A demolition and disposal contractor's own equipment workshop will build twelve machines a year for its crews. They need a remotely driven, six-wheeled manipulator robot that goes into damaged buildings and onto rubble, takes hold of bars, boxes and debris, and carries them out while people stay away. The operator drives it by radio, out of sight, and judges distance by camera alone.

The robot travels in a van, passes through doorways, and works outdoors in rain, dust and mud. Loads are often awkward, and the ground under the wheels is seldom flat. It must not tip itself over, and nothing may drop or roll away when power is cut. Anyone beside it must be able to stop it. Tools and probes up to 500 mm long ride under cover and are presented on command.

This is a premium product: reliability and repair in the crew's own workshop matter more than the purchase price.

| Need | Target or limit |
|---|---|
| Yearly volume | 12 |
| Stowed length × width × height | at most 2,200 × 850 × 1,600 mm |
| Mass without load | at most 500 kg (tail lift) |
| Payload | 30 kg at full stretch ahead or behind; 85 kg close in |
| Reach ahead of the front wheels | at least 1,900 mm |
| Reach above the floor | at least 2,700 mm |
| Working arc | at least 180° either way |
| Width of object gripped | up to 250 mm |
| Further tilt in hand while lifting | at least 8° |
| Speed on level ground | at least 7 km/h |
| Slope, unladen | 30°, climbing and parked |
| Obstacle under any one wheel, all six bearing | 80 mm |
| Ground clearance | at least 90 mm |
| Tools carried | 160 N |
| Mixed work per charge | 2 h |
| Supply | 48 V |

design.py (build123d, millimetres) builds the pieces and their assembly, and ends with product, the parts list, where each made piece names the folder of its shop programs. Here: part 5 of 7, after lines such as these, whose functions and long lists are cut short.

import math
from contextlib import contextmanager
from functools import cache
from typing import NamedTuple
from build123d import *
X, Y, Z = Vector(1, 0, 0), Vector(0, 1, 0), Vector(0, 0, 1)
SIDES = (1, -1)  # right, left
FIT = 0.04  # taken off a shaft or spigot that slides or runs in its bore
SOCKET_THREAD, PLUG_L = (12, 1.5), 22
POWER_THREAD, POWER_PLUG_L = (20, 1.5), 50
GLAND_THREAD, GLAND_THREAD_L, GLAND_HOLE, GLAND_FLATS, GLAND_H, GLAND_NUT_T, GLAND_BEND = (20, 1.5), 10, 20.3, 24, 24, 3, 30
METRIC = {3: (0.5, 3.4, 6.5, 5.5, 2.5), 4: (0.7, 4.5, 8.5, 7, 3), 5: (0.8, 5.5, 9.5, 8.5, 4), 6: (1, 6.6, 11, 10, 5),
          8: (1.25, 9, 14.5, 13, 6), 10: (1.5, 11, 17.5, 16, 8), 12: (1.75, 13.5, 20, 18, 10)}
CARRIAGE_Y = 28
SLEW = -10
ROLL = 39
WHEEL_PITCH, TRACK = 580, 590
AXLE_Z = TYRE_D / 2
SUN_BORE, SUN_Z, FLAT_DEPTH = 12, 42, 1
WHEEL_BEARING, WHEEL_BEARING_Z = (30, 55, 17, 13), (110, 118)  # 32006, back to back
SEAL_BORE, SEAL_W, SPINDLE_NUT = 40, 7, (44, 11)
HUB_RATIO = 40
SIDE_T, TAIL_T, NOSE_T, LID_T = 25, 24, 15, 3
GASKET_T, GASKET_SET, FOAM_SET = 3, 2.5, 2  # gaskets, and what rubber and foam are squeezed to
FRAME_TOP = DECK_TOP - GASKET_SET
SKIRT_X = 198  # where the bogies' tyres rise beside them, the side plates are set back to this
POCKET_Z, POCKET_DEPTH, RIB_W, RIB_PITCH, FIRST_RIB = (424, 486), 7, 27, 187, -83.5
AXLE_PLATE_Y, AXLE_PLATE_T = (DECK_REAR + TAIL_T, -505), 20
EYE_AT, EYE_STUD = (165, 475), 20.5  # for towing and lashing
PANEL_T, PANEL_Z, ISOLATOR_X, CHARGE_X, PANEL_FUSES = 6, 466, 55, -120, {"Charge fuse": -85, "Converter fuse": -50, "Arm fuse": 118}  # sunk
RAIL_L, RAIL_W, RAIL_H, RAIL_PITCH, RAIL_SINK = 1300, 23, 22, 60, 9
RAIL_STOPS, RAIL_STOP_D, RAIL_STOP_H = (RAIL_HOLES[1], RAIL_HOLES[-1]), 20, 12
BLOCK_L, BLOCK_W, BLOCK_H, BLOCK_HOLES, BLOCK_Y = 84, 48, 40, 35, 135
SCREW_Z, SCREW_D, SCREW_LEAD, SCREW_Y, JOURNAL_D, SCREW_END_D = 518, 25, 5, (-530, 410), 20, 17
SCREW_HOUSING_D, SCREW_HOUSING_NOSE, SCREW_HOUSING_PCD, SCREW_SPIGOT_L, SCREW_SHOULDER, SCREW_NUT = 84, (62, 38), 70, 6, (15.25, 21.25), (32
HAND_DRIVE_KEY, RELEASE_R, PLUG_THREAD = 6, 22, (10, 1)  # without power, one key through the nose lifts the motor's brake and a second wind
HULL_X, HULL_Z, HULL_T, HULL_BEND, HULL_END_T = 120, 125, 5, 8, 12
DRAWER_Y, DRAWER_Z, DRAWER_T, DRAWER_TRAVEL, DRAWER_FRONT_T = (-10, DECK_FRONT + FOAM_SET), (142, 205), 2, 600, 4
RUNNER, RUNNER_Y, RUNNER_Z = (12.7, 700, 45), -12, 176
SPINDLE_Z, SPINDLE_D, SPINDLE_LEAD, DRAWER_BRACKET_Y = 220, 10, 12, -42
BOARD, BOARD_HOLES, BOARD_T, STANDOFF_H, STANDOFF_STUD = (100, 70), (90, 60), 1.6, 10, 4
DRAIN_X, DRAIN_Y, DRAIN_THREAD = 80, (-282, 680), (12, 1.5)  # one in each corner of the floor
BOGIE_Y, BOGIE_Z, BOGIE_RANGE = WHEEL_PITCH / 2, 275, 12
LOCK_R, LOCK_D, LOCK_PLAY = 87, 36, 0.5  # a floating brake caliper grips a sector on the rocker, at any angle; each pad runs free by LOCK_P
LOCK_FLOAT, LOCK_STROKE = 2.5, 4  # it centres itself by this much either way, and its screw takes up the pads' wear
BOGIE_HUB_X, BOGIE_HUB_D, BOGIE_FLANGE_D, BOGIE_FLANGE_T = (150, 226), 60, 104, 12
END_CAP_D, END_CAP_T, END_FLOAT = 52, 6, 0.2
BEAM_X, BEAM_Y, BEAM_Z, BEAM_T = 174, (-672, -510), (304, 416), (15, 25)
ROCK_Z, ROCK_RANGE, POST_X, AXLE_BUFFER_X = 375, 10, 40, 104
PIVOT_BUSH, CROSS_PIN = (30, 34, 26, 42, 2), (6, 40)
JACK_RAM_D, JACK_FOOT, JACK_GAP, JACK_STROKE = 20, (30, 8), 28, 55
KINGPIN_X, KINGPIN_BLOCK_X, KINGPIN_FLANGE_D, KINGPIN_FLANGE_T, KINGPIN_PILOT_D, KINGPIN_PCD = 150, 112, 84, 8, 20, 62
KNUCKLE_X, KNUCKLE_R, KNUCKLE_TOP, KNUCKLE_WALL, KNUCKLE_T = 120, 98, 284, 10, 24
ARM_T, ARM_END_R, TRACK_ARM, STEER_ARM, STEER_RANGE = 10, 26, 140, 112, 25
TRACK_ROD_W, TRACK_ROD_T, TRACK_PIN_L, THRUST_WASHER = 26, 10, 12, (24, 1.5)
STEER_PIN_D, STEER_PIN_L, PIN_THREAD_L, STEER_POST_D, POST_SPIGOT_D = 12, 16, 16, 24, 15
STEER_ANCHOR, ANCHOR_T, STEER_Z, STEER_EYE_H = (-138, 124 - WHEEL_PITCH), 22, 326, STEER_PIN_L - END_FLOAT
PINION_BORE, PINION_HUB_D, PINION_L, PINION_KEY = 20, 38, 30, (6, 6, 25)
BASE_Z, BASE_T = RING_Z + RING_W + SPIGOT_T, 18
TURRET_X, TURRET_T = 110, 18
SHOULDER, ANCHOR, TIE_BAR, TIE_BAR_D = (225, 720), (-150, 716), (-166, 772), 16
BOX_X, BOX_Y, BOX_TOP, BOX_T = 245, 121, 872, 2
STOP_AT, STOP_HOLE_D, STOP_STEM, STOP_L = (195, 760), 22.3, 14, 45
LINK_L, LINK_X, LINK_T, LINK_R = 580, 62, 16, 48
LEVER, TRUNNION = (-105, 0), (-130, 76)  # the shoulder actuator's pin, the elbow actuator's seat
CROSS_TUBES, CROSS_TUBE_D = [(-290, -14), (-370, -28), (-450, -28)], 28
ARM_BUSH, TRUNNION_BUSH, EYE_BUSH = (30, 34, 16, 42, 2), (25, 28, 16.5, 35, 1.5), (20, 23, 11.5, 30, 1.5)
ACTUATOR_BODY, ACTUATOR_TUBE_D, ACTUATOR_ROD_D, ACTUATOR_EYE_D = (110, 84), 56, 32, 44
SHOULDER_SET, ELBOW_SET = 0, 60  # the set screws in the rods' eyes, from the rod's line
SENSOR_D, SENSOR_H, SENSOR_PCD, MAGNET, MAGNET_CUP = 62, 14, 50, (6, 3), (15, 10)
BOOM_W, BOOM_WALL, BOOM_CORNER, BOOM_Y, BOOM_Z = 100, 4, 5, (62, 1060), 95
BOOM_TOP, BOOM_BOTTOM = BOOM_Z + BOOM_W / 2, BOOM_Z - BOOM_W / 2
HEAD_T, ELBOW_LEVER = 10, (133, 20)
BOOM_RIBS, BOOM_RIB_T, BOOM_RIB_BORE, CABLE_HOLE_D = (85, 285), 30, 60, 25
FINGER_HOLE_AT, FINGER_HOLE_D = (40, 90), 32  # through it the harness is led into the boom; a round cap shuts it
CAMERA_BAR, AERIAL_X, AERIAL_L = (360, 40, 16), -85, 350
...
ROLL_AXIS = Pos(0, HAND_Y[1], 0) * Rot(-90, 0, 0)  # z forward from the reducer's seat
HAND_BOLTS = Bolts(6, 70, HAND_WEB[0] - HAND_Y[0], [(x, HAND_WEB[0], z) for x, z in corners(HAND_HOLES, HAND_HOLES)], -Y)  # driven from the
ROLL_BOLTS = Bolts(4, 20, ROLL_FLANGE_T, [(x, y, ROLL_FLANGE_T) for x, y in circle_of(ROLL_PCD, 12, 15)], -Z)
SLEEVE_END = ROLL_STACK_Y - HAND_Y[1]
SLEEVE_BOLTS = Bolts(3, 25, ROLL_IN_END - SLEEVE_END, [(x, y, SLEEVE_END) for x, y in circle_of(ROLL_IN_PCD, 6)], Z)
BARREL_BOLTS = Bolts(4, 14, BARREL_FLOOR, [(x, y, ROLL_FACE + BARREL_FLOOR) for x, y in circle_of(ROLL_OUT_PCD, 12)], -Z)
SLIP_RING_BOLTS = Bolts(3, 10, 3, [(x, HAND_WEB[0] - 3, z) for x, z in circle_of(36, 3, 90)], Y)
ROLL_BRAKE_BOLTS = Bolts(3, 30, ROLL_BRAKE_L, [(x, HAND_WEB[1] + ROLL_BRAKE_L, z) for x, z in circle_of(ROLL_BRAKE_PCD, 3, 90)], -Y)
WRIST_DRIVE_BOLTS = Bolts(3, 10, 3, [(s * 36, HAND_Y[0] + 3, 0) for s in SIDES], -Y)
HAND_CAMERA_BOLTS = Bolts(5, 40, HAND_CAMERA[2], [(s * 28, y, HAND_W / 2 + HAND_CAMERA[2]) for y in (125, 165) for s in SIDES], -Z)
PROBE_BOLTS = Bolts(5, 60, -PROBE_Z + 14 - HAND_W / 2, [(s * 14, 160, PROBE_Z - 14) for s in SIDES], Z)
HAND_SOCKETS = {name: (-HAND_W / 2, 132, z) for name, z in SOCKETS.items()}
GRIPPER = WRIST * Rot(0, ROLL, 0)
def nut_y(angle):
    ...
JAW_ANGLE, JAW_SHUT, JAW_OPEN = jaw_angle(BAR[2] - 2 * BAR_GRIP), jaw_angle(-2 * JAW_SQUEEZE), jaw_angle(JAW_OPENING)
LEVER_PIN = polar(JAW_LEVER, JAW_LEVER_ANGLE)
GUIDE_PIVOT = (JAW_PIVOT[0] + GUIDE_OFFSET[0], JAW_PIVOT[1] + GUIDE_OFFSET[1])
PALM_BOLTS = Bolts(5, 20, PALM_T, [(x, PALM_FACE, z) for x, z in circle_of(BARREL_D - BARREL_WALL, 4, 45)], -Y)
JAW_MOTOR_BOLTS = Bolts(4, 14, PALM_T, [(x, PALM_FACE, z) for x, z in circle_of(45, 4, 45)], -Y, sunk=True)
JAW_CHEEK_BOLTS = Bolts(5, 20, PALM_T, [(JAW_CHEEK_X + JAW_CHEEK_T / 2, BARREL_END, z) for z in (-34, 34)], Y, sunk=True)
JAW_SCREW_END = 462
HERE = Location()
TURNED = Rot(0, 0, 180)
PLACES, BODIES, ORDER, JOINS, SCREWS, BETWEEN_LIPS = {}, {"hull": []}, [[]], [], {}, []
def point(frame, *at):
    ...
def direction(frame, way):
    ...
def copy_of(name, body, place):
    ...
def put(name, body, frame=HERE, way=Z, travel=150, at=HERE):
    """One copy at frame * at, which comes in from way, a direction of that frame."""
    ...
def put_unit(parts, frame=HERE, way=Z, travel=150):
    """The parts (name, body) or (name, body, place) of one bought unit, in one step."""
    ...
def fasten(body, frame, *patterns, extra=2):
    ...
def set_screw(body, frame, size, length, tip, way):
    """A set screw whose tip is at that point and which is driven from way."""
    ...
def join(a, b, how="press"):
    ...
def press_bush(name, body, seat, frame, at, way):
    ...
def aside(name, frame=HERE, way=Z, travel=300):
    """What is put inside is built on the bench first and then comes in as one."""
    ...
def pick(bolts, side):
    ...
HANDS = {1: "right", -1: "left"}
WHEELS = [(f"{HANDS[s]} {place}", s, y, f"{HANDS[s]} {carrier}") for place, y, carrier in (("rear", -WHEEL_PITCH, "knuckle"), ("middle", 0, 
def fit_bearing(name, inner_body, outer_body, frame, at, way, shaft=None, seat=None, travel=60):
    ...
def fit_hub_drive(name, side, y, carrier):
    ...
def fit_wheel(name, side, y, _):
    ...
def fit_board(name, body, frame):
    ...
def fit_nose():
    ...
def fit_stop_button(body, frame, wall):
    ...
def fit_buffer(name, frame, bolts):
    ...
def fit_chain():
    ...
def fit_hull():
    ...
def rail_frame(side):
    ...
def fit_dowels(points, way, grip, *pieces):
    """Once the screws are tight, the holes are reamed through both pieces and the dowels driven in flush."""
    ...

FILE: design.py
def fit_deck():
    with aside("deck"):
        plate = put("Axle plate", "hull")
        post = put("Axle post", "hull", way=-Z)
        for y, way in zip(POST_Y, (-Y, Y)):
            press_bush("Bush 30x26", "hull", post, HERE, (0, y, ROCK_Z), way)
        fasten("hull", HERE, POST_BOLTS)
        fit_dowels(POST_DOWELS, Z, AXLE_PLATE_T, plate, post)
        for s, at in zip(SIDES, JACKS):
            put_unit([("Jack case", "hull"), ("Jack ram", f"{HANDS[s]} jack")], at, Z, 60)
            fasten("hull", at, JACK_BOLTS)
        right = put("Right side plate", "hull", way=X)
        fasten("hull", HERE, AXLE_PLATE_BOLTS)
        with aside("slide drive"):
            housing = put("Screw housing", "hull", SCREW_AXIS)
            rear = fit_bearing("Screw bearing", "slide screw", "hull", SCREW_AXIS, Pos(0, 0, SCREW_SHOULDER[0]) * Rot(180, 0, 0), -Z, seat=housing)[0]
            with aside("ball screw", HERE, -Y, 120):
                screw, _ = put_unit([("Ball screw", "slide screw"), ("Ball nut", "carriage", SCREW_AXIS.inverse() * CARRIAGE)], SCREW_AXIS)
                put("Nut bracket", "carriage", CARRIAGE, Y, 620)
                fasten("carriage", CARRIAGE, NUT_BOLTS)
            join(rear, screw)
            fit_bearing("Screw bearing", "slide screw", "hull", SCREW_AXIS, Pos(0, 0, SCREW_SHOULDER[1]), Z, seat=housing, travel=80)
            put("Screw nut", "slide screw", SCREW_AXIS, Z, 70, Pos(0, 0, SCREW_NUT_Z))
            put("Bulkhead", "hull", way=Y)
            fasten("hull", HERE, SCREW_HOUSING_BOLTS)
            put_unit([("Slide motor", "hull"), ("Slide motor shaft", "slide screw")], SCREW_AXIS, Z, 60)
            fasten("hull", HERE, SLIDE_MOTOR_BOLTS)
            fit_bearing("Bearing 6004", "slide screw", "hull", HERE, Pos(0, SCREW_Y[0], SCREW_Z) * Rot(90, 0, 0), -Y, screw)
            put("End block", "hull", way=-Y)
        fasten("hull", HERE, END_BLOCK_BOLTS, BULKHEAD_BOLTS, THRUST_BOLTS)
        left = put("Left side plate", "hull", way=-X)
        fasten("hull", HERE, AXLE_PLATE_BOLTS.mirrored(), BULKHEAD_BOLTS.mirrored(), THRUST_BOLTS.mirrored())
        for s, side in zip(SIDES, (right, left)):
            fit_dowels(AXLE_DOWELS[s], X * s, SIDE_T, side, plate)
        with aside("tail", HERE, -Y, 100):
            put("Tail plate", "hull")
            put("Tail camera", "hull", way=Y)
            fasten("hull", HERE, TAIL_CAMERA_BOLTS)
        for at in HULL_STOPS.values():
            fit_stop_button("hull", at, SKIRT_X - POCKET_DEPTH - SIDE_X)
        fit_nose()
        put("Deck floor", "hull", way=-Z)
        fasten("hull", HERE, *TAIL_BOLTS.both(), *NOSE_PLATE_BOLTS.both(), *FLOOR_BOLTS.both())
        for s in SIDES:
            _, *blocks = put_unit([("Rail", "hull"), *(("Rail block", "carriage", Pos(0, CARRIAGE_Y + k * BLOCK_Y, 0)) for k in SIDES)], rail_frame(s), Z, 60)
            covered = [p for p in RAIL_BOLTS.points if abs(abs(p[1] - CARRIAGE_Y) - BLOCK_Y) < BLOCK_L / 2 + 8]
            for points in ([p for p in RAIL_BOLTS.points if p not in covered], covered):
                fasten("hull", HERE, pick(RAIL_BOLTS._replace(points=points), s))
            ORDER[-1][-1]["aside"] = {copy: [0, BLOCK_L + 26, 0] for copy in blocks}  # the blocks are run along to reach the last screws
            for y in RAIL_STOPS:
                put("Rail stop", "hull", rail_frame(s), Z, 20, Pos(0, y, RAIL_H))
            fasten("hull", HERE, pick(RAIL_STOP_BOLTS, s))
        for at in EYE_BOLTS:
            put("Eye bolt", "hull", HERE, Y, 30, Pos(at) * Rot(-90, 0, 0))
        for at in AXLE_BUFFERS:
            fit_buffer("Axle buffer", at, BUFFER_BOLTS)
    fasten("hull", HERE, *HULL_BOLTS.both())
    for at in BOGIE_BUFFERS[1] + BOGIE_BUFFERS[-1]:
        fit_buffer("Bogie buffer", at, BOGIE_BUFFER_BOLTS)
    fit_chain()


def end_cap(body, frame, at, way):
    put("End cap", body, frame, way, 30, toward(at, way))
    fasten(body, frame, Bolts(10, 25, END_CAP_T, [Vector(at) + way * END_CAP_T], -way, "ISO4017"))


def fit_bogies():
    for s in SIDES:
        frame, body = BOGIE * Rot(0, 0, 90 - 90 * s), f"{HANDS[s]} rocker"
        with aside(body, frame, X, 220):
            put("Rocker", body, frame)
            hub = put("Rocker hub", body, frame, -X, 80, OUTWARD)
            put("Lock sector", body, frame, -X, 40)
            fasten(body, frame, BOGIE_HUB_BOLTS, SECTOR_BOLTS)
            for x, way in zip(BOGIE_HUB_X, (-X, X)):
                press_bush("Bush 40x26", body, hub, frame, (x, 0, 0), way)
            put_unit([("Lock carrier", "hull"), ("Lock case", f"{HANDS[s]} caliper"), ("Lock bolt", f"{HANDS[s]} lock", Pos(0, 0, LOCK_R) * OUTWARD)], frame, Z, 60)
        end_cap("hull", frame, (BOGIE_END, 0, 0), X)
        fasten("hull", HERE, pick(LOCK_BOLTS, s))


def over(z):
    """Turns a piece over from the right side to the left, about a lengthwise line at that height."""
    return Pos(0, 0, z) * Rot(0, 180, 0) * Pos(0, 0, -z)

def fit_rear_axle():
    with aside("axle beam", HERE, -Z, 320):
        put("Beam rear plate", "axle")
        blocks = [put("Kingpin block", "axle", HERE, Y, 50, at) for at in (HERE, over(BEAM_MID))]
        put("Beam front plate", "axle", way=Y)
        fasten("axle", HERE, *BEAM_BOLTS[0].both(), *BEAM_BOLTS[1].both())
        for s, frame, seat in zip(SIDES, KINGPINS, blocks):
            body = f"{HANDS[s]} knuckle"
            for z, way in zip(BEAM_Z, (-Z, Z)):
                press_bush("Bush 30x26", "axle", seat, frame, (0, 0, z), way)
            with aside(body, HERE, -Z, 150):
                put(body.capitalize(), body, frame)
                with aside(f"{HANDS[s]} steering arm", frame, Z, 30):
                    arm = put("Steering arm", body, frame, at=HERE if s > 0 else over(KNUCKLE_TOP + ARM_T / 2))
                    if s > 0:
                        join(put("Steering post", body, frame, Z, 20, Pos(STEER_PIN + Z * KINGPIN_FOOT)), arm, "weld")
                put("Kingpin", body, frame, Z, 30)
                fasten(body, frame, KINGPIN_BOLTS)
            end_cap(body, frame, (0, 0, KINGPIN_END), Z)
        rod = Pos(0, TRACK_PIN.Y - WHEEL_PITCH, TRACK_ROD_Z)
        with aside("track rod", HERE, -Z, 200):
            bar = put("Track rod", "track rod", rod)
            for s in SIDES:
                join(put("Bush 12x10", "track rod", rod, Z, 20, Pos(s * (KINGPIN_X + TRACK_PIN.X), 0, 0)), bar)
        for s in SIDES:
            body, head = f"{HANDS[s]} knuckle", Pos(s * (KINGPIN_X + TRACK_PIN.X), TRACK_PIN.Y - WHEEL_PITCH, KNUCKLE_TOP - TRACK_PIN_L)
            put("Thrust washer", body, head, -Z, 20)
            put("Track rod pin", body, head, -Z, 30, toward((0, 0, 0), -Z))
            put("Jam nut", body, head, Z, 20, Pos(0, 0, TRACK_PIN_L + ARM_T))
        put("Steering anchor", "axle", way=Y)
        fasten("axle", HERE, ANCHOR_BOLTS)
        put_unit([("Steering case", "steering case"), ("Steering rod", "steering rod")], STEERING, Z, 120)
        for body, x in (("axle", 0), ("right knuckle", STEER_REACH.length)):
            put("Steering pin", body, STEERING, Z, 40, Pos(x, 0, STEER_PIN_L - STEER_EYE_H / 2))
    pivot = put("Axle pin", "axle", AXLE_PIN, -Z, 190)
    set_screw("axle", AXLE_PIN, 8, 20, (0, PIVOT_BUSH[0] / 2 - FLAT_DEPTH, BEAM_T[0] / 2), Y)
    join(put("Dowel 6x40", "axle", AXLE_PIN, -X, 50, Pos(-CROSS_PIN[1] / 2, 0, CROSS_PIN_Z) * OUTWARD), pivot)


def fit_carriage():
    for s in SIDES:
        join(put("Lid gasket", "hull", at=HERE if s > 0 else over(FRAME_TOP + GASKET_T / 2)), f"{HANDS[s].capitalize()} side plate-1", "glue")
        at = HERE if s > 0 else over(LID_MID)
        with aside(f"{HANDS[s]} lids", HERE, Z, 60):
            lip = put("Slot lip", "hull", at)
            for lid in ("Deck lid", "Front lid"):
                join(lip, put(lid, "hull", at, X, 40), "clamp")
    put("Nose cover", "hull")
    fasten("hull", HERE, *LID_BOLTS.both(), *LID_TAIL_BOLTS.both(), *FRONT_LID_BOLTS.both(), *NOSE_COVER_BOLTS.both())
    plough = put("Lip plough", "carriage", CARRIAGE, Z, 40)
    for s in SIDES:
        frame = CARRIAGE * Rot(0, 0, 90 - 90 * s)
        put("Carriage cheek", "carriage", frame, X, 50)
        fasten("carriage", frame, BLOCK_BOLTS)
    put("Carriage plate", "carriage", CARRIAGE)
    BETWEEN_LIPS.extend([plough, "Nut bracket-1", *fasten("carriage", CARRIAGE, BRACKET_BOLTS, *PLOUGH_BOLTS)])
    for s in SIDES:
        put("Carriage fence", "carriage", CARRIAGE * Rot(0, 0, 90 - 90 * s), Z, 30)
    fasten("carriage", CARRIAGE, *CHEEK_BOLTS.both())
    put("Ring gear", "carriage", CARRIAGE)
    put_unit([("Slew outer ring", "carriage"), ("Slew inner ring", "turret", Rot(0, 0, SLEW))], CARRIAGE)
    fasten("carriage", CARRIAGE, RING_BOLTS)
    join(put("Slew spigot", "turret", TURRET), put("Harness seal", "turret", TURRET, Z, 20), "glue")


def fit_pin(name, body, frame, size, length, d, travel):
    """A pivot pin along x, with the set screw on its flat."""
    pin = put(name, body, frame, X, travel, OUTWARD)
    set_screw(body, frame, size, length, (0, d / 2 - FLAT_DEPTH, 0), Y)
    return pin


def fit_sensor(body, on, pin, frame, x, at):
    cup = put("Magnet cup", on, frame, X, 20, Pos(x - 1, *at) * OUTWARD)
    join(cup, pin, "glue")
    join(put("Magnet", on, frame, X, 20, Pos(x - 1 - MAGNET[1], *at) * OUTWARD), cup, "glue")
    put("Angle sensor", body, frame, X, 30, Pos(x, *at))
    fasten(body, frame, sensor_bolts(x, at))


def fit_turret():
    with aside("turret"):
        base = put("Turret base", "turret", TURRET)
        for s in SIDES:
            join(put("Dowel 10x30", "turret", TURRET, Z, 30, Pos(s * LUG_DOWEL_AT[0], LUG_DOWEL_AT[1], BASE_Z)), base)
            for name, (x, y, _) in zip(("Diamond pin", "Dowel 8x30"), CHEEK_DOWELS[s]):
                join(put(name, "turret", TURRET, Z, 30, Pos(x, y, BASE_Z)), base)
            cheek = put(f"{HANDS[s].capitalize()} turret cheek", "turret", TURRET)
            join(put("Box gasket", "turret", TURRET, X * s, 20, HERE if s > 0 else TURNED), cheek, "glue")
            press_bush("Bush 30x16", "turret", cheek, TURRET, (s * TURRET_X, *SHOULDER), X * -s)
            put("Turret grommet", "turret", TURRET, X * -s, 30, toward((s * TURRET_OUT, *TURRET_CABLE_HOLES[s]), X * -s))
        fasten("turret", TURRET, *TURRET_BOLTS.both())
        fit_board("Turret board", "turret", TURRET * TURRET_BOARD)
        put("Arm drive", "turret", TURRET, -X)
        fasten("turret", TURRET, ARM_DRIVE_BOLTS)
        for name, at in BOX_UNITS.items():
            put(name, "turret", TURRET * at, Z, 120)
            fasten("turret", TURRET * at, UNIT_BOLTS)
        shaft = put_unit([("Slew motor", "turret"), ("Slew motor shaft", "pinion", TURRET.inverse() * PINION)], TURRET, Z, 120)[1]
        fasten("turret", TURRET, SLEW_MOTOR_BOLTS)
        put("Pinion key", "pinion", PINION, X, 20)
        put("Pinion", "pinion", PINION, -Z, 50)
        set_screw("pinion", PINION, 6, 8, ((FIT - PINION_BORE) / 2, 0, PINION_SET_Z), -X)
        put("Gear guard", "turret", TURRET, -Z, 80)
        fasten("turret", TURRET, GUARD_BOLTS)
    fasten("turret", TURRET, BASE_BOLTS)
    put("Mast apron", "turret", TURRET, -X, 150)
    fasten("turret", TURRET, APRON_BOLTS)
    put_unit([("Mast case", "turret"), ("Mast middle", "mast middle", MAST), ("Mast top", "mast top", MAST)], TURRET, -X, 120)
    fasten("turret", TURRET, MAST_BOLTS)
    put("Left box", "turret", TURRET, -X)
    put_unit([("Head base", "mast top"), ("Head yoke", "camera yoke"), ("Head ball", "camera ball")], TURRET * MAST)
    fasten("mast top", TURRET * MAST, MAST_HEAD_BOLTS)
    with aside("shoulder actuator", TURRET, Z, 400):
        put_unit([("Shoulder case", "shoulder case"), ("Shoulder rod", "shoulder rod", Pos(0, SHOULDER_REACH, 0))], SHOULDER_ACTUATOR)
        for s in SIDES:
            with aside(f"{HANDS[s]} lug", TURRET, X * s, 40):
                lug = put("Anchor lug", "turret", TURRET, at=HERE if s > 0 else Pos(0, 2 * ANCHOR[0], 0) * TURNED)
                press_bush("Bush 25x16", "turret", lug, TURRET, (s * LINK_X, *ANCHOR), X * -s)
    fasten("turret", TURRET, *LUG_BOLTS.both())
    put("Tie bar", "turret", TURRET, -Y, 60, Pos(0, *TIE_BAR) * OUTWARD)
    fasten("turret", TURRET, *TIE_BOLTS.both())


def fit_link():
    with aside("lower link", TURRET, Z, 450):
        put("Shoulder hub", "link", LINK, at=OUTWARD)
        for s in SIDES:
            with aside(f"{HANDS[s]} link plate", LINK, X * s, 70):
                plate = put(f"{HANDS[s].capitalize()} link plate", "link", LINK)
                for name, at in (("Bush 30x16", ELBOW), ("Bush 25x16", TRUNNION), ("Bush 20x11", LEVER)):
                    press_bush(name, "link", plate, LINK, (s * LINK_X, *at), X * -s)
            fasten("link", LINK, pick(SHOULDER_BOLTS, s))
            if s > 0:
                for at in CROSS_TUBES:
                    put("Cross tube", "link", LINK, -X, 30, Pos(0, *at) * OUTWARD)
                put_unit([("Elbow case", "elbow case"), ("Elbow rod", "elbow rod", Pos(0, ELBOW_REACH, 0))], ELBOW_ACTUATOR, -X, 60)
            fasten("link", LINK, pick(CROSS_BOLTS, s))
    fit_sensor("turret", "link", fit_pin("Shoulder pin", "link", LINK, 10, 25, ARM_BUSH[0], 270), TURRET, TURRET_OUT, SHOULDER)
    fit_pin("Shoulder eye pin", "shoulder rod", SHOULDER_ACTUATOR * Pos(0, SHOULDER_REACH, 0) * Rot(SHOULDER_SET, 0, 0), 8, 12, EYE_BUSH[0], 220)
    with aside("right box", TURRET, X, 150):
        put("Right box", "turret", TURRET)
        put("Box grommet", "turret", TURRET, Y, 20, toward(Vector(BOX_LEAD_HOLE) - Y * BOX_T, Y))
        put_unit([("Radio", "turret"), ("Radio lid", "turret")], TURRET)
        fasten("turret", TURRET, RADIO_BOLTS)
        fit_stop_button("turret", TURRET * toward((STOP_AT[0], -BOX_Y, STOP_AT[1]), -Y), BOX_T)
    fasten("turret", TURRET, *BOX_BOLTS.both(), *BOX_END_BOLTS[0].both(), *BOX_END_BOLTS[1].both())


def fit_boom():
    with aside("boom", BOOM, Z, 200):
        put("Boom", "boom", BOOM)
        put("Boom grommet", "boom", BOOM, Z, 20, Pos(0, BOOM_LEAD_Y, BOOM_TOP - BOOM_WALL))
        for y in reversed(BOOM_RIBS):
            put("Boom rib", "boom", BOOM, -Y, y, Pos(0, y - BOOM_RIBS[0], 0))
        for s in SIDES:
            with aside(f"{HANDS[s]} head cheek", BOOM, X * s, 40):
                cheek = put(f"{HANDS[s].capitalize()} head cheek", "boom", BOOM)
                press_bush("Bush 20x11", "boom", cheek, BOOM, (s * BOOM_W / 2, *ELBOW_LEVER), X * -s)
                put("Head cap", "boom", BOOM, X * s, 20, toward((s * BOOM_W / 2, *FINGER_HOLE_AT), X * s))
            if s > 0:
                put("Elbow hub", "boom", BOOM, -X, 40, Rot(180, 0, 0) * OUTWARD)
            fasten("boom", BOOM, pick(HEAD_BOLTS, s), pick(ELBOW_BOLTS, s))
        put("Wrist block", "boom", WRIST, Y, 90)
        fasten("boom", BOOM, *PLUG_BOLTS.both())
    fit_sensor("link", "boom", fit_pin("Elbow pin", "boom", BOOM * Rot(180, 0, 0), 10, 20, ARM_BUSH[0], 170), LINK, LINK_OUT, ELBOW)
    fit_pin("Elbow eye pin", "elbow rod", ELBOW_ACTUATOR * Pos(0, ELBOW_REACH, 0) * Rot(ELBOW_SET, 0, 0), 8, 12, EYE_BUSH[0], 140)
    put("Tail cover", "boom", BOOM * TAIL_COVER, Z, 40)
    fasten("boom", BOOM * TAIL_COVER, *TAIL_COVER_BOLTS.both())
    with aside("camera bar", BOOM, Z, 260):
        put("Camera bar", "boom", BOOM)
        put("Aerial", "boom", BOOM, Z, 30, Pos(AERIAL_X, BOOM_RIBS[0], BOOM_TOP + CAMERA_BAR[2]))
        for s in SIDES:
            put("Dome arm", "boom", BOOM, -Z, 30, HERE if s > 0 else over(BOOM_TOP - DOME_ARM_T / 2))
            put_unit([("Dome case", "boom"), ("Dome bubble", "boom")], BOOM * Pos((s - 1) * DOME_AT[0], 0, 0) * DOME, -Z, 30)
            fasten("boom", BOOM, pick(DOME_ARM_BOLTS, s), pick(DOME_BOLTS, s))
            put("Dome lamp", "boom", BOOM, Y, 30, toward((s * DOME_AT[0], DOME_LAMP_Y, BOOM_TOP - DOME_ARM_T / 2), Y))
    fasten("boom", BOOM, CAMERA_BAR_BOLTS)


def fit_wrist():
    axis = WRIST * OUTWARD
    with aside("hand", WRIST, -X, 160):
        drum = put("Wrist drum", "hand", WRIST)
        put("Hand back", "hand", WRIST, Y, 30)
        fasten("hand", WRIST, DRUM_BOLTS)
        ring = fit_bearing("Wrist bearing", "boom", "hand", axis, Pos(0, 0, -WRIST_BEARING_X - WRIST_BEARING[2]), -Z, seat=drum)[0]
        with aside("wrist anchor", WRIST, -X, 60):
            join(ring, put("Wrist anchor", "boom", axis), "glue")  # both thin inner rings slide on, and retaining compound sets them where they have found their place
            put("Left wrist cheek", "boom", WRIST, -X, 30)
            for name, at in WRIST_SOCKETS.items():
                put(name, "boom", WRIST, -X, 30, toward(at, -X))
        put("Flexspline", "boom", axis, Z, 100)
        fasten("boom", WRIST, CUP_BOLTS)
        put("Circular spline", "hand", axis, Z, 70)
    fasten("boom", WRIST, WRIST_BOLTS.mirrored())
    with aside("wrist input", WRIST, X, 120):
        stub = put("Wrist stub", "boom", axis)
        inner = fit_bearing("Bearing 6002", "wave generator", "boom", axis, Pos(0, 0, INPUT_BEARING_X[0]), -Z, seat=stub)[0]
        put("Wrist shim", "boom", axis, -Z, 30, Pos(0, 0, WRIST_BEARING_X + WRIST_BEARING[2]))
        with aside("drum lid", axis, -Z, 50):
            lid = put("Drum lid", "hand", axis)
            join(fit_bearing("Wrist bearing", "boom", "hand", axis, Pos(0, 0, WRIST_BEARING_X), Z, seat=lid)[0], stub, "glue")
        with aside("wave generator", axis, -Z, 90):  # a sleeve through the stub's empty seat backs the first bearing's inner ring
            shaft = put("Input shaft", "wave generator", axis)
            join(shaft, inner)
            put("Wave generator", "wave generator", axis, -Z, 40)
            set_screw("wave generator", axis, 5, 8, (0, WAVE_BORE / 2 - FLAT_DEPTH - FIT, WAVE_HUB_X - 3.7), Y)
        fit_bearing("Bearing 6002", "wave generator", "boom", axis, Pos(0, 0, INPUT_BEARING_X[1]), Z, shaft, stub)  # pressed by both rings, with the shaft's end on the anvil
    fasten("hand", WRIST, SPLINE_BOLTS)
    motor = WRIST * Pos(0, *MOTOR_AT) * OUTWARD
    with aside("pitch motor", WRIST, X, 120):
        put("Right wrist cheek", "boom", WRIST)
        put_unit([("Pitch motor", "boom"), ("Pitch motor shaft", "pitch rotor", WRIST.inverse() * motor)], WRIST, -X, 60)
        fasten("boom", WRIST, PITCH_MOTOR_BOLTS)
    fasten("boom", WRIST, WRIST_BOLTS, STUB_BOLTS)
    put("Motor pulley", "pitch rotor", motor, Z, 40)
    set_screw("pitch rotor", motor, 4, 5, (0, PITCH_SHAFT_D / 2 - FLAT_DEPTH, PULLEY_SET_Z), Y)
    put("Wave pulley", "wave generator", axis, Z, 40)
    set_screw("wave generator", axis, 4, 10, (0, WAVE_BORE / 2 - FLAT_DEPTH - FIT, PULLEY_SET_Z), Y)
    ORDER[-1].append({"put": [copy_of("Belt", "boom", WRIST)], "in_place": "wound"})  # it is slipped over the pulleys with the motor slid in, and then tightened
    put("Belt cover", "boom", WRIST, X, 40)
    fasten("boom", WRIST, BELT_COVER_BOLTS)


def fit_hand():
    """It goes on, and comes off again, with the wrist left whole."""
    roll = WRIST * ROLL_AXIS
    put("Wrist drive", "hand", WRIST, Y, 30)
    fasten("hand", WRIST, WRIST_DRIVE_BOLTS)
    with aside("roll drive", WRIST, Y, 60):
        housing = put("Hand housing", "hand", WRIST)
        put_unit([("Roll brake body", "hand"), ("Roll brake disc", "roll rotor")], roll, Z, 100)
        fasten("hand", WRIST, ROLL_BRAKE_BOLTS)
        join(put("Roll stator", "hand", roll, Z, 90, Pos(0, 0, SLEEVE_END)), housing, "glue")
        with aside("roll reducer", roll, Z, 100):
            put_unit([("Roll housing", "hand"), ("Roll output", "gripper", roll.inverse() * GRIPPER * ROLL_AXIS), ("Roll input", "roll rotor")], roll)
            sleeve = put("Rotor sleeve", "roll rotor", roll, -Z, 30)
            join(put("Roll rotor", "roll rotor", roll, -Z, 60, Pos(0, 0, SLEEVE_END)), sleeve, "glue")
            fasten("roll rotor", roll, SLEEVE_BOLTS)
        fasten("hand", roll, ROLL_BOLTS)
        put_unit([("Slip ring", "hand"), ("Slip rotor", "gripper", Rot(0, ROLL, 0))], WRIST, -Y, 200)
        fasten("hand", WRIST, SLIP_RING_BOLTS)
    fasten("hand", WRIST, HAND_BOLTS, extra=HAND_Y[1] - HAND_WEB[0])
    for name, at in HAND_SOCKETS.items():
        put(name, "hand", WRIST, -X, 30, toward(at, -X))
    put("Hand camera", "hand", WRIST, Z, 40)
    put("Probe holder", "hand", WRIST, -Z, 40)
    fasten("hand", WRIST, HAND_CAMERA_BOLTS, PROBE_BOLTS)
    put("Probe", "hand", WRIST, Y, 70, toward((0, PROBE_Y[0], PROBE_Z), Y))
    set_screw("hand", WRIST, 5, 6, (0, 160, PROBE_Z - (PROBE_D - FIT) / 2), -Z)
    put("Barrel", "gripper", GRIPPER * ROLL_AXIS, Z, 40)
    fasten("gripper", GRIPPER * ROLL_AXIS, BARREL_BOLTS)


JAWS = {"upper": GRIPPER, "lower": GRIPPER * Rot(0, 180, 0)}


def jaw_frames(frame):
    """The places of one jaw's drive link, guide link, finger and slide block."""
    drive = frame * Pos(0, *JAW_PIVOT) * Rot(JAW_ANGLE, 0, 0)
    return drive, frame * Pos(0, *GUIDE_PIVOT) * Rot(JAW_ANGLE, 0, 0), *(drive * Pos(0, *at) * Rot(-JAW_ANGLE, 0, 0) for at in ((JAW_LINK, 0), LEVER_PIN))


def fit_gripper():
    with aside("gripper", GRIPPER, Y, 110):
        put("Palm", "gripper", GRIPPER * ROLL_AXIS)
        put_unit([("Jaw motor", "gripper"), ("Jaw screw", "jaw screw")], GRIPPER, -Y, 110)
        fasten("gripper", GRIPPER, JAW_MOTOR_BOLTS)
        put("Jaw nut", "jaw nut", GRIPPER, Y, 70, Pos(0, nut_y(JAW_ANGLE), 0))
        cheeks = [put("Jaw cheek", "gripper", frame, X, 30) for frame in JAWS.values()]
        fasten("gripper", GRIPPER, *JAW_CHEEK_BOLTS.both())
        for name, frame in JAWS.items():
            drive, guide, finger, slider = jaw_frames(frame)
            with aside(f"{name} jaw", frame, Z, 80):
                blade = put("Finger", f"{name} finger", finger)
                join(put("Finger pad", f"{name} finger", finger, -Z, 20), blade, "glue")
                for piece, at, pins in (("Drive link", drive, ((JAW_LINK, 0), LEVER_PIN)), ("Guide link", guide, ((JAW_LINK, 0),))):
                    body = f"{name} {piece.lower()}"
                    link = put(piece, body, at, -Y, 50)
                    if LEVER_PIN in pins:
                        with aside(f"{name} block", slider, -Z, 30):
                            seat = put("Jaw block", f"{name} block", slider)
                            join(put("Bush 8x25", f"{name} block", slider, X, 40, Pos(-JAW_BUSH[1] / 2, 0, 0) * OUTWARD), seat)
                    for pin in pins:
                        join(put("Dowel 8x40", body, at, X, 50, Pos(-JAW_LINK_W / 2, *pin) * OUTWARD), link)
            for at in (JAW_PIVOT, GUIDE_PIVOT):
                pin = put("Dowel 8x60", "gripper", frame, X, 70, Pos(-30, *at) * OUTWARD)
                for cheek in cheeks:
                    join(pin, cheek)
    fasten("gripper", GRIPPER, PALM_BOLTS)
    put("Jaw camera", "gripper", GRIPPER, Y, 20, toward((JAW_CAMERA_X, PALM_FACE, 0), Y))


DUMMY = GRIPPER * Pos(BAR_X, BAR_Y, 0)
DUMMY_BOXES = [Pos(510, 0, BAR[2] / 2), Pos(510, -BAR[1] / 2, -15) * Rot(90, 0, 0), Pos(-490, -BAR[1] / 2, -20) * Rot(90, 0, 0)]


def fit_dummy():
    put_unit([("Dummy bar", "gripper"), ("Dummy end", "gripper"), ("Dummy end", "gripper", Rot(0, 180, 0)), *(("Dummy box", "gripper", at) for at in DUMMY_BOXES)], DUMMY, Y, 120)


def fit_robot():
    fit_hull()
    fit_deck()
    fit_rear_axle()
    for wheel in WHEELS:
        fit_hub_drive(*wheel)
    fit_carriage()
    for wheel in WHEELS:
        fit_wheel(*wheel)
    fit_turret()
    fit_link()
    fit_boom()
    fit_wrist()
    fit_hand()
    fit_gripper()
    fit_dummy()


def placed(name, piece):
    return [at * piece for at in PLACES[name]]


# ======== What is made, and of what ========

ALLOY, HARD_ALLOY, SHEET_ALLOY = "aluminium 6061-T6", "aluminium 7075-T6", "aluminium 5052-H32"
STEEL, SHAFT_STEEL, TOUGH_STEEL, STAINLESS = "structural steel S355", "steel C45", "alloy steel 42CrMo4", "stainless steel 303"
GREY, PALE, BLACK, BARE, BRIGHT, BLACKENED = "#a4a7aa paint", "#dcdddc paint", "#1b1c1e paint", "aluminium", "steel", "blackened steel"
MADE = {
    (ALLOY, GREY): ["Hull rear", "Hull front", "Right side plate", "Left side plate", "Tail plate", "Nose plate", "Carriage cheek", "Carriage plate", "Turret base", "Right turret cheek", "Left turret cheek",
                    "Right link plate", "Left link plate", "Boom", "Right head cheek", "Left head cheek", "Wrist drum", "Hand back", "Hand housing", "Right knuckle", "Left knuckle", "Tie bar", "Gear guard"],
    (ALLOY, PALE): ["Axle post", "Beam rear plate", "Beam front plate", "Kingpin block", "Dome arm"],
    (ALLOY, BLACK): ["Axle plate", "Pivot block", "Rocker", "Motor housing", "Brake cap", "Hub nose", "Slew spigot", "Anchor lug", "Shoulder hub", "Elbow hub", "Cross tube", "Camera bar", "Wrist block",
                     "Right wrist cheek", "Left wrist cheek", "Belt cover", "Drum lid", "Barrel", "Palm", "Probe holder", "Steering anchor", "Rocker hub", "Terminal box", "Carriage fence"],
    (ALLOY, BARE): ["Shelf", "Drawer bracket", "Bulkhead", "End block", "Nut bracket", "Screw housing", "End shield", "Boom rib", "Rotor sleeve", "Clamp pillar"],
    (HARD_ALLOY, BLACK): ["Jaw cheek", "Finger", "Drive link", "Guide link"],
    (SHEET_ALLOY, GREY): ["Right hull half", "Left hull half", "Drawer front", "Deck lid", "Front lid", "Nose cover", "Deck floor", "Right box", "Left box", "Mast apron"],
    (SHEET_ALLOY, PALE): ["Tail cover"],
    (SHEET_ALLOY, BARE): ["Drawer", "Battery clamp", "Chain trough", "Chain arm"],
    (STEEL, BLACKENED): ["Steering arm", "Steering post", "Track rod", "Lock sector"],
    (SHAFT_STEEL, BLACKENED): ["End cap", "Rail stop", "Rotor shaft", "Input shaft", "Wrist anchor", "Wrist stub", "Bogie shaft", "Axle pin", "Jaw block"],
    (TOUGH_STEEL, BLACKENED): ["Ring gear", "Pinion", "Wheel spindle", "Kingpin", "Shoulder pin", "Elbow pin", "Shoulder eye pin", "Elbow eye pin"],
    (STAINLESS, BRIGHT): ["Probe", "Magnet cup"],
    ("phosphor bronze", "bronze"): ["Jaw nut"],
    ("rubber NR", "black rubber"): ["Finger pad"],
    ("rubber EPDM", "black rubber"): ["Lid gasket", "Harness seal"],
    ("foam", "black rubber"): ["Clamp pad", "Drawer gasket", "Box gasket"],
    ("acetal (POM)", "#202020 plastic"): ["Lip plough"],
    ("FR4", "green"): ["Controller board", "Turret board"],
}

# ======== What is bought: its name, then material, finish and grams of each part ========

BOUGHT = {
    "tractor-tread tyre 16 x 6.50-8 on a steel rim 8 x 5.375, PCD 100": {"Tyre": ("rubber NR", "#2a2a2a rubber", 4500), "Rim": ("steel", "#303133 paint", 2500)},
    "frameless brushless motor 85 x 23, 48 V, 0.1 N m/A, 2.4 / 6.7 N m, with Hall sensors": {"Hub stator": ("copper", "copper", 430), "Hub rotor": ("steel", BRIGHT, 160)},
    "frameless brushless motor 85 x 13, 48 V, 1.4 / 4.5 N m, with Hall sensors": {"Roll stator": ("copper", "copper", 275), "Roll rotor": ("steel", BRIGHT, 95)},
    "spring-applied holding brake 4 N m, 48 V 19 W": {"Brake body": ("steel", BLACKENED, 700), "Brake disc": ("steel", BRIGHT, 50)},
    "hollow spring-applied holding brake 2 N m, 48 V 10 W": {"Roll brake body": ("steel", BLACKENED, 300), "Roll brake disc": ("steel", BRIGHT, 30)},
    "two-stage planetary reducer set 120, 40:1, 200 N m": {"Reducer case": ("steel", BLACKENED, 2000), "Reducer sun": ("steel", BRIGHT, 40), "Reducer carrier": ("steel", BRIGHT, 650)},
    "taper roller bearing 32006": {"Wheel bearing inner ring": ("steel", BRIGHT, 114), "Wheel bearing outer ring": ("steel", BRIGHT, 56)},
    "taper roller bearing 30204": {"Screw bearing inner ring": ("steel", BRIGHT, 80), "Screw bearing outer ring": ("steel", BRIGHT, 43)},
    "sealed ball bearing 6814 C3": {"Wrist bearing inner ring": ("steel", BRIGHT, 56), "Wrist bearing outer ring": ("steel", BRIGHT, 84)},
    "peelable shim 70 x 76 x 1": {"Wrist shim": ("stainless steel", BRIGHT, 5)},
    "shaft seal 40 x 55 x 7": {"Hub seal": ("rubber NBR", "black rubber", 12)},
    "nylon-insert shaft nut GUK M30 x 1.5": {"Spindle nut": ("steel", BRIGHT, 55)},
    "nylon-insert shaft nut GUK M20 x 1": {"Screw nut": ("steel", BRIGHT, 27)},
    "sealed hybrid socket M17, 4 x 16 A and 4 signal poles, with its plug": {"Socket": ("brass", "nickel", 55)},
    "sealed signal socket M12, four shielded pairs, with its plug": {"Signal socket": ("brass", "nickel", 25)},
    "sealed hybrid socket M23, 4 x 30 A and 8 signal poles, with its plug": {"Motor socket": ("brass", "nickel", 130)},
    "sealed charging socket M23, 58 V, 4 x 30 A, with its cap": {"Charging socket": ("brass", "nickel", 70)},
    "cable saddle 21 x 10 with rubber liner": {"Cable saddle": ("PA6", "#202020 plastic", 5)},
    "brass cable gland M20 x 1.5, long thread, cable 7 to 13 mm, IP68": {"Hull gland": ("brass", "nickel", 50)},
    "brass cable gland M20 x 1.5, long thread, cable 6 to 12 mm, IP68": {"Steering gland": ("brass", "nickel", 50)},
    "elbow cable gland M20 x 1.5, long thread, cable 7 to 13 mm, IP68": {"Elbow gland": ("brass", "nickel", 85)},
    "lock nut for cable glands M20 x 1.5": {"Gland nut": ("brass", "nickel", 4)},

    "drain plug M12 x 1.5 with non-return flap": {"Drain valve": ("stainless steel", BRIGHT, 10)},
    "screw plug DIN908 M10x1, steel, hexagon socket 5": {"Nose plug": ("steel", "zinc steel", 7.3)},
    "energy chain 15 x 30, bend radius 60, 21 links, with end brackets and strain relief": {"Energy chain": ("PA6-GF30", "#202020 plastic", 240), "Chain bracket": ("PA6-GF30", "#202020 plastic", 20)},
    "wave spring washer for bearing 6001, 27 x 21 x 0.3, 40 N": {"Wave washer": ("spring steel", BRIGHT, 0.4)},
    "clip-on lip seal for 3 mm sheet, lip 20, 995 long": {"Slot lip": ("rubber EPDM", "black rubber", 95)},
    "eye bolt DIN 580 M12": {"Eye bolt": ("steel", "zinc steel", 180)},
    "rubber grommet 25 x 4": {"Boom grommet": ("rubber EPDM", "black rubber", 2)},
    "blind rubber grommet 32 x 10": {"Head cap": ("rubber EPDM", "#c4c6c8 rubber", 10)},
    "rubber grommet 9 x 2": {"Box grommet": ("rubber EPDM", "black rubber", 0.5)},
    "rubber grommet 50 x 18": {"Turret grommet": ("rubber EPDM", "black rubber", 9)},
    "hexagon standoff M3 x 10, male and female": {"Standoff": ("brass", "brass", 2)},
    "AGM battery 12 V 45 Ah, 250 x 97 x 206, with M6 terminals, boots and two handles": {"Battery": ("ABS", "#2c2d30 plastic", 12500)},
    "sealed battery isolator switch 48 V 275 A": {"Isolator": ("PA6-GF30", "#202020 plastic", 230)},
    "main contactor 48 V 200 A, coil 12 V 3 W, with precharge resistor": {"Contactor": ("PA6-GF30", "#202020 plastic", 430)},
    "battery terminal fuse 125 A 58 V with its holder and boot": {"Main fuse": ("PA6-GF30", "#202020 plastic", 90)},
    "sealed panel fuse holder with fuse 40 A 58 V": {"Arm fuse": ("PA6-GF30", "#202020 plastic", 40)},
    "sealed panel fuse holder with fuse 20 A 58 V": {"Charge fuse": ("PA6-GF30", "#202020 plastic", 40)},
    "sealed panel fuse holder with fuse 5 A 58 V": {"Converter fuse": ("PA6-GF30", "#202020 plastic", 40)},
    "fuse holder with fuse 15 A 58 V": {"Boom fuse": ("PA6-GF30", "#202020 plastic", 40)},
    "insulated bus bar 150 A with two studs": {"Minus bar": ("PA6-GF30", "#202020 plastic", 60)},
    "sealed DC converter 48 V to 12 V 10 A, with four terminals": {"Converter": ("aluminium", BARE, 300)},
    "sealed two-axis tilt sensor with gyro, 0.3 degrees, CAN, 12 V": {"Tilt sensor": ("aluminium", BLACK, 110)},
    "sealed two-axis servo drive 48 V, 2 x 30 A, 60 A peak, CAN, with brake outputs and a release input": {"Drive card": ("aluminium", BLACK, 520)},
    "sealed four-channel motor driver 48 V, 4 x 3 A, fused, CAN, with current limits": {"Lock drive": ("aluminium", BLACK, 220)},
    "sealed four-axis servo drive 48 V, 4 x 12 A, 25 A peak, CAN, with brake outputs": {"Arm drive": ("aluminium", BLACK, 650)},
    "two-axis servo drive 48 V, 2 x 5 A, 10 A peak, CAN, with brake output and encoder inputs": {"Wrist drive": ("aluminium", BLACK, 140)},
    "full-extension ball-bearing slide 45 x 700": {"Runner rail": ("steel", "zinc steel", 480), "Runner slide": ("steel", "zinc steel", 420)},
    "lead screw drive 10 x 12 with gear motor 48 V 30 W and brake": {"Drawer motor": ("steel", BRIGHT, 380), "Drawer spindle": ("stainless steel", BRIGHT, 440), "Drawer nut": ("bronze", "bronze", 40)},
    "floating electric parking brake caliper 25 kN on its carrier, with gear motor 48 V 100 W and self-locking lead screw":
        {"Lock carrier": ("steel", BLACKENED, 1000), "Lock case": ("steel", BLACKENED, 1800), "Lock bolt": ("steel", BRIGHT, 150)},
    "screw jack with worm gear motor 48 V 30 W, 500 N, 10 kN static, stroke 55, self-locking, with swivel foot": {"Jack case": ("aluminium", BLACK, 750), "Jack ram": ("stainless steel", BRIGHT, 270)},
    "profile rail guide 25 x 1300 with two blocks": {"Rail": ("steel", BLACKENED, 4170), "Rail block": ("steel", BRIGHT, 510)},
    "ball screw 25 x 5 with flanged nut, ends machined": {"Ball screw": ("steel", BRIGHT, 3500), "Ball nut": ("steel", BRIGHT, 368)},
    "hollow-shaft servo motor 48 V 750 W, 2.4 / 7.2 N m, with brake, release screw, hand drive and multi-turn encoder": {"Slide motor": ("aluminium", BLACK, 2500), "Slide motor shaft": ("steel", BRIGHT, 500)},
    "four-point slewing ring 160 x 295 x 35, sealed": {"Slew outer ring": ("steel", BLACKENED, 6546), "Slew inner ring": ("steel", BLACKENED, 4854)},
    "servo motor 48 V 200 W with planetary gearbox 100:1, 90 N m, brake and multi-turn encoder": {"Slew motor": ("steel", BLACK, 3300), "Slew motor shaft": ("steel", BRIGHT, 350)},
    "diamond locating pin, shank 8 m6 x 18, head 11.96 x 12, hardened and ground": {"Diamond pin": ("steel", BRIGHT, 14)},
    "parallel key DIN 6885 A 6 x 6 x 25": {"Pinion key": ("steel", BRIGHT, 7)},
    "screw actuator 48 V 40 W, 1.5 kN, 10 kN static, stroke 100, self-locking, with position sensor": {"Steering case": ("aluminium", BLACK, 1250), "Steering rod": ("stainless steel", BRIGHT, 350)},
    "trunnion actuator with inverted roller screw, lead 1, in a hollow motor 48 V 400 W, 18 kN, 25 kN peak, stroke 190, with brake, load cell and limit switches": {"Shoulder case": ("aluminium", BLACK, 5600), "Shoulder rod": ("steel", "chrome", 1700)},
    "trunnion actuator with inverted roller screw, lead 1, in a hollow motor 48 V 400 W, 18 kN, 25 kN peak, stroke 240, with brake, load cell and limit switches": {"Elbow case": ("aluminium", BLACK, 5800), "Elbow rod": ("steel", "chrome", 1900)},
    "sealed magnetic angle sensor, 14 bit, CAN, 12 V": {"Angle sensor": ("aluminium", BLACK, 90)},
    "strain wave reducer set, size 40, 160:1, with Oldham coupling in the wave generator": {"Circular spline": ("steel", BRIGHT, 850), "Flexspline": ("steel", BRIGHT, 340), "Wave generator": ("steel", BRIGHT, 510)},
    "hollow strain wave reducer unit, size 25, 100:1, with crossed roller bearing": {"Roll housing": ("steel", BLACKENED, 828), "Roll output": ("steel", BRIGHT, 420), "Roll input": ("steel", BRIGHT, 200)},
    "servo motor 48 V 200 W, 0.8 / 2 N m, with built-in CAN drive, brake and multi-turn encoder": {"Pitch motor": ("steel", BLACK, 690), "Pitch motor shaft": ("steel", BRIGHT, 36)},
    "timing pulley HTD 3M, 18 teeth": {"Motor pulley": ("aluminium", BARE, 10)},
    "timing pulley HTD 3M, 72 teeth": {"Wave pulley": ("aluminium", BARE, 130)},
    "timing belt HTD 375-3M-9": {"Belt": ("rubber CR", "black rubber", 9)},
    "capsule slip ring, 12 ways of 5 A and one for video, with absolute encoder": {"Slip ring": ("aluminium", BLACK, 130), "Slip rotor": ("brass", "brass", 25)},
    "planetary gear motor 48 V 100 W, 8 N m, 18 N m peak, with self-locking lead screw M16, thrust bearing and multi-turn encoder": {"Jaw motor": ("steel", BRIGHT, 900), "Jaw screw": ("steel", BRIGHT, 210)},
    "telescopic mast, stroke 2 x 160, with motor 48 V 30 W, self-locking lead screw, position sensor and coiled cable": {"Mast case": ("aluminium", GREY, 1300), "Mast middle": ("aluminium", BARE, 450), "Mast top": ("aluminium", BARE, 400)},
    "zoom camera head 12 V 12 W with pan and tilt servo motors": {"Head base": ("aluminium", BLACK, 330), "Head yoke": ("aluminium", BLACK, 300), "Head ball": ("aluminium", BLACK, 420)},
    "pendant dome camera 12 V 10 W": {"Dome case": ("aluminium", "#141516 paint", 1050), "Dome bubble": ("PC", "#0c0c0e plastic", 350)},
    "LED spot lamp 12 V 3 W": {"Dome lamp": ("aluminium", BLACK, 60)},
    "drive camera with two lamps, 12 V 4 W": {"Tail camera": ("aluminium", PALE, 280)},
    "zoom camera with two lamps, 12 V 8 W": {"Hand camera": ("aluminium", PALE, 480)},
    "sealed bullet camera 22 mm with LED ring, 12 V 2 W, stud M12 x 1.5": {"Jaw camera": ("aluminium", BLACK, 45)},
    "COFDM video and data radio 12 V 18 W": {"Radio": ("aluminium", BLACK, 1100), "Radio lid": ("aluminium", GREY, 350)},
    "video switch and quad splitter, 8 in, 1 out, 75 ohm, CAN, 12 V 2 W": {"Video switch": ("aluminium", BLACK, 200)},
    "whip aerial, M10 stud": {"Aerial": ("rubber EPDM", "black rubber", 70)},
    "emergency stop button 22 mm, two opening contacts": {"Stop button": ("PA6", "#b01818 plastic", 35), "Stop contacts": ("PA6", "#202020 plastic", 35)},
    "rubber stop rail 25 x 30 x 120, 6 kN, bonded to its steel plate": {"Axle buffer": ("rubber NR", "black rubber", 86), "Bogie buffer": ("rubber NR", "black rubber", 86), "Buffer plate": ("steel", "zinc steel", 145)},
    "flanged composite bush 20 x 23 x 11.5": {"Bush 20x11": ("bronze", "bronze", 12)},
    "flanged composite bush 25 x 28 x 16.5": {"Bush 25x16": ("bronze", "bronze", 20)},
    "flanged composite bush 30 x 34 x 16": {"Bush 30x16": ("bronze", "bronze", 31)},
    "flanged composite bush 30 x 34 x 26": {"Bush 30x26": ("bronze", "bronze", 46)},
    "flanged composite bush 40 x 44 x 26": {"Bush 40x26": ("bronze", "bronze", 63)},
    "composite thrust washer 12 x 24 x 1.5": {"Thrust washer": ("bronze", "bronze", 4)},
    "composite bush 12 x 14 x 10": {"Bush 12x10": ("bronze", "bronze", 3)},
    "composite bush 8 x 10 x 25": {"Bush 8x25": ("bronze", "bronze", 5)},
    "shoulder screw ISO 7379, 12 x 12, M10": {"Track rod pin": ("steel", BLACKENED, 36)},
    "shoulder screw ISO 7379, 12 x 16, M10": {"Steering pin": ("steel", BLACKENED, 40)},
    "inert dummy bar with end rods and boxes": {"Dummy bar": ("aluminium", "#7c7e80 paint", 6200), "Dummy end": ("steel", "#2a2a2c paint", 1100), "Dummy box": ("ABS", PALE, 200)},
}
STANDARD = {"Magnet": "MAGNET 6x3", "Dowel 6x40": "ISO2338 6x40", "Dowel 8x30": "ISO2338 8x30", "Dowel 8x40": "ISO2338 8x40", "Dowel 8x60": "ISO2338 8x60", "Dowel 10x30": "ISO2338 10x30", "Jam nut": "ISO4035 M10",
            **{f"Bearing {n} {ring} ring": f"BEARING {n}" for n in (6001, 6002, 6004) for ring in ("inner", "outer")}}


def thread(male, d, pitch, start, end):
    return [{"male": male, "d": d, "pitch": pitch, "from": list(Vector(start)), "to": list(Vector(end))}]


def stud(d, length):
    return thread(True, d, METRIC[d][0], (0, 0, 0), (0, 0, -length))


def shoulder_thread(length):
    return thread(True, 10, METRIC[10][0], (0, 0, -length), (0, 0, -length - PIN_THREAD_L))


THREADS = {
    **{name: thread(True, *size, (0, 0, 0), (0, 0, -7)) for name, size in {**SOCKET_THREADS, "Jaw camera": SOCKET_THREAD}.items()},
    **{name: thread(True, *GLAND_THREAD, (0, 0, 0), (0, 0, -GLAND_THREAD_L)) for name, _ in GLANDS}, "Gland nut": thread(False, *GLAND_THREAD, (0, 0, 0), (0, 0, GLAND_NUT_T)),
    "Drain valve": thread(True, *DRAIN_THREAD, (0, 0, 0), (0, 0, -HULL_T)), "Nose plug": thread(True, *PLUG_THREAD, (0, 0, 0), (0, 0, -8)),
    "Energy chain": CHAIN_FOOT_BOLTS.threads(), "Chain bracket": CHAIN_HEAD_BOLTS.threads(),
    **{name: thread(True, *POWER_THREAD, (0, 0, 0), (0, 0, -7)) for name in ("Motor socket", "Charging socket", *PANEL_FUSES)},
    "Standoff": stud(3, STANDOFF_STUD) + thread(False, 3, METRIC[3][0], (0, 0, STANDOFF_H), (0, 0, STANDOFF_H - 7)),
    "Aerial": stud(10, CAMERA_BAR[2]), "Dome lamp": stud(8, 10), "Eye bolt": stud(12, EYE_STUD),
    "Track rod pin": shoulder_thread(TRACK_PIN_L), "Steering pin": shoulder_thread(STEER_PIN_L),
    "Spindle nut": thread(False, WHEEL_BEARING[0], 1.5, (0, 0, 0), (0, 0, SPINDLE_NUT[1])),
    "Wheel spindle": thread(True, WHEEL_BEARING[0], 1.5, (0, 0, SPINDLE_THREAD[0]), (0, 0, SPINDLE_THREAD[1])),
    "Screw nut": thread(False, JOURNAL_D, 1, (0, 0, 0), (0, 0, SCREW_NUT[1])),
    "Ball screw": thread(True, JOURNAL_D, 1, (0, 0, SCREW_NUT_Z - 1), (0, 0, 53)),
    "Jaw screw": thread(True, JAW_SCREW_D, JAW_SCREW_PITCH, (0, PALM_FACE, 0), (0, JAW_SCREW_END, 0)),
    "Jaw nut": thread(False, JAW_SCREW_D, JAW_SCREW_PITCH, *((0, y, 0) for y in JAW_NUT_Y)),
    "Stop button": thread(True, 22, 1.5, (0, 0, 0), (0, 0, -STOP_STEM)), "Stop contacts": thread(False, 22, 1.5, (0, 0, 0), (0, 0, -STOP_STEM)),
    "Rail block": RAIL_BLOCK_BOLTS.threads(), "Runner rail": RUNNER_BOLTS.seen_from(RUNNER_AT).threads(), "Runner slide": DRAWER_BOLTS.seen_from(RUNNER_AT).threads(),
    "Drawer nut": DRAWER_NUT_BOLTS.threads(), "Slew inner ring": BASE_BOLTS.threads(), "Radio": RADIO_BOLTS.threads(), "Mast top": MAST_HEAD_BOLTS.threads(),
    "Dome case": DOME_BOLTS.seen_from(DOME).threads(), "Pitch motor": PITCH_MOTOR_BOLTS.threads(), "Roll output": BARREL_BOLTS.threads(), "Roll input": SLEEVE_BOLTS.threads(),
    "Jaw motor": JAW_MOTOR_BOLTS.threads(), "Lock carrier": LOCK_BOLTS.seen_from(BOGIE).threads(), "Battery": TERMINAL_TAPS.threads(),
    **{name: thread(False, 8, METRIC[8][0], *((0, *polar(d / 2, angle)) for d in (EYE_BUSH[0], ACTUATOR_EYE_D))) for name, angle in (("Shoulder rod", SHOULDER_SET), ("Elbow rod", ELBOW_SET))},
    "Wave generator": thread(False, 5, METRIC[5][0], (0, 6, WAVE_HUB_X - 3.7), (0, 15.7, WAVE_HUB_X - 3.7)),
    "Motor pulley": thread(False, 4, METRIC[4][0], (0, PITCH_SHAFT_D / 2, PULLEY_SET_Z), (0, pulley_hub(PULLEY_TEETH[0]) / 2, PULLEY_SET_Z)),
    "Wave pulley": thread(False, 4, METRIC[4][0], (0, WAVE_BORE / 2, PULLEY_SET_Z), (0, pulley_hub(PULLEY_TEETH[1]) / 2, PULLEY_SET_Z)),
}


def piece_list():
    pieces = {name: {"folder": name.lower().replace(" ", "_"), "material": material, "finish": finish} for (material, finish), names in MADE.items() for name in names}
    pieces |= {name: {"bought": unit, "material": material, "finish": finish, "grams": grams} for unit, parts in BOUGHT.items() for name, (material, finish, grams) in parts.items()}
    pieces |= {name: {"bought": unit} for name, unit in STANDARD.items()}
    pieces |= {name: {"bought": f"{kind} M{size}x{length}"} for name, (kind, size, length) in SCREWS.items()}
    for name, threads in THREADS.items():
        pieces[name]["threads"] = threads
    for name in ("Dummy bar", "Dummy end", "Dummy box"):
        pieces[name]["prop"] = True
    pieces["Wave washer"]["flexible"] = True
    return pieces


# ======== Joints, linkages and drives ========

SLIDE_RANGE = [y + s * (RAIL_STOP_D + BLOCK_L + 2 * BLOCK_Y) / 2 - CARRIAGE_Y for y, s in zip(RAIL_STOPS, SIDES)]
SLEW_RANGE, SHOULDER_RANGE, ELBOW_RANGE, PITCH_RANGE = [-220 - SLEW, 220 - SLEW], [-100, 10], [-12, 108], [-90, 90]
# The arm works on a rigid chassis: both calipers grip and both jacks stand on the rear axle, however the ground has set bogies and axle. The robot then stands on 590 x 1160.
LOCKED = {f"{hand} {name}": at for hand in HANDS.values() for name, at in (("caliper", -LOCK_PLAY), ("lock", 2 * LOCK_PLAY), ("jack", JACK_GAP))}
# From the axes' encoders, the actuators' load cells and the tilt sensor the controller knows how much further the robot could tilt before it tips, and keeps TIP_MARGIN degrees of that.
# On level ground 30 kg leave 10 at full stretch ahead and 12 behind. To a side it stops 30 kg at 1190 to 1750, as the arm is posed, and 85 kg at 520 to 970; on a slope it stops sooner.
TIP_MARGIN = 10
# Unlocked, the hull rests on the bogie shaft and the axle pin. With the arm drawn in to CARRY, 30 kg leave 21 degrees forward and 13 to a side; 85 kg are carried with the slide at the rear.
CARRY = {"slide": [SLIDE_RANGE[0], 0], "slew": [-20 - SLEW, 20 - SLEW], "shoulder": [-10, SHOULDER_RANGE[1]], "elbow": [ELBOW_RANGE[0], 10]}
CREEP = 15  # degrees a second at the wheels
MAST_LOW, OVER_MAST = 40, [-65, -15]  # at these angles of the shoulder the camera bar and the left dome pass over the mast, which then stays within 40 of its lowest place
PITCH_RATIO, ROLL_RATIO = 160, 100
JAW_FEED = JAW_SCREW_PITCH / 360
JAW_RANGE = [(nut_y(angle) - nut_y(JAW_ANGLE)) / JAW_FEED for angle in (JAW_SHUT, JAW_OPEN)]  # degrees of the screw, from squeezed shut to 300 open


def joint(name, kind, on, moves, frame, way, at=(0, 0, 0), **more):
    return {"name": name, "type": kind, "on": on, "moves": moves, "at": point(frame, *at), "axis": direction(frame, way), **more}


def pin(first, second, frame, way, at=(0, 0, 0), **more):
    return {"between": [first, second], "at": point(frame, *at), "axis": direction(frame, way), **more}


def drive(name, by, rated, peak, speed, brake=True):
    return {"joint": name, "by": by, "rated": rated, "peak": peak, "speed": speed, "brake": brake}


def geared(follows, leads, ratio, *between):
    return {"follows": follows, "drive": leads, "ratio": ratio, "between": list(between), "unit": True}


def stop(name, at, *between):
    return {"joint": name, "at": at, "between": list(between)}


def chassis_motion():
    joints = [joint("rock", "hinge", "hull", "axle", HERE, Y, (0, -WHEEL_PITCH, ROCK_Z), range=[-ROCK_RANGE, ROCK_RANGE], holds_by="load"),
              joint("steering", "hinge", "axle", "right knuckle", KINGPINS[0], Z, (0, 0, BEAM_MID), range=[-STEER_RANGE, STEER_RANGE]),
              joint("left kingpin", "hinge", "axle", "left knuckle", KINGPINS[1], Z, (0, 0, BEAM_MID)),
              joint("track rod", "hinge", "right knuckle", "track rod", KINGPINS[0], Z, TRACK_PIN + Z * TRACK_ROD_Z),
              joint("steering anchor", "hinge", "axle", "steering case", STEERING, Z),
              joint("steering stroke", "slide", "steering case", "steering rod", STEERING, X, (150, 0, 0)),
              joint("drawer", "slide", "hull", "drawer", HERE, Y, (0, 350, RUNNER_Z), range=[0, DRAWER_TRAVEL]),
              joint("drawer spindle", "hinge", "hull", "drawer spindle", HERE, Y, (0, DRAWER_BRACKET_Y, SPINDLE_Z))]
    loops = [pin("track rod", "left knuckle", KINGPINS[1], Z, (-TRACK_PIN.X, TRACK_PIN.Y, TRACK_ROD_Z)), pin("steering rod", "right knuckle", STEERING, Z, (STEER_REACH.length, 0, 0))]
    couples = [geared("drawer spindle", "drawer", -360 / SPINDLE_LEAD, "Drawer spindle-1", "Drawer nut-1")]
    stops = [stop("rock", -ROCK_RANGE, "Beam front plate-1", "Axle buffer-1"), stop("rock", ROCK_RANGE, "Beam front plate-1", "Axle buffer-2")]
    # The steering actuator's lever changes with the angle: 112 to 100 from -25 to +12 degrees, where the torque listed holds; at +25 it is 82, and the rated torque 123 N m
    drives = [drive("steering", ["Steering case-1", "Steering rod-1"], 150, 170, 12), drive("drawer", ["Drawer motor-1", "Drawer spindle-1"], 150, 300, 60)]
    for k, s in enumerate(SIDES):
        hand = HANDS[s]
        joints += [joint(f"{hand} bogie", "hinge", "hull", f"{hand} rocker", BOGIE, X, (s * ROCKER_X, 0, 0), range=[-BOGIE_RANGE, BOGIE_RANGE], holds_by="load"),
                   joint(f"{hand} caliper", "slide", "hull", f"{hand} caliper", BOGIE, X * s, (s * PIVOT_FACE, 0, LOCK_R), range=[-LOCK_PLAY, LOCK_PLAY], holds_by="load"),
                   joint(f"{hand} lock", "slide", f"{hand} caliper", f"{hand} lock", BOGIE, X * s, (s * PIVOT_FACE, 0, LOCK_R), range=[0, LOCK_STROKE]),
                   joint(f"{hand} jack", "slide", "hull", f"{hand} jack", JACKS[k], -Z, range=[0, JACK_STROKE])]
        stops += [stop(f"{hand} bogie", a * BOGIE_RANGE, f"Rocker-{k + 1}", f"Bogie buffer-{2 * k + n}") for a, n in ((-1, 1), (1, 2))]
        stops += [stop(f"{hand} caliper", a * LOCK_PLAY, f"{pad}-{k + 1}", f"Lock sector-{k + 1}") for a, pad in ((-1, "Lock case"), (1, "Lock bolt"))]
        drives += [drive(f"{hand} lock", [f"Lock case-{k + 1}", f"Lock bolt-{k + 1}"], 25000, 25000, 1), drive(f"{hand} jack", [f"Jack case-{k + 1}", f"Jack ram-{k + 1}"], 500, 700, 20)]
    for n, (name, s, y, carrier) in enumerate(WHEELS, 1):
        joints += [joint(f"{name} {part}", "hinge", carrier, f"{name} {part}", HERE, -X, (s * TRACK / 2, y, AXLE_Z)) for part in ("wheel", "rotor")]
        couples.append(geared(f"{name} rotor", f"{name} wheel", HUB_RATIO, f"Reducer sun-{n}", f"Reducer carrier-{n}"))
        drives.append(drive(f"{name} wheel", [f"Hub stator-{n}", f"Hub rotor-{n}"], 90, 200, 636))
    return joints, loops, couples, stops, drives
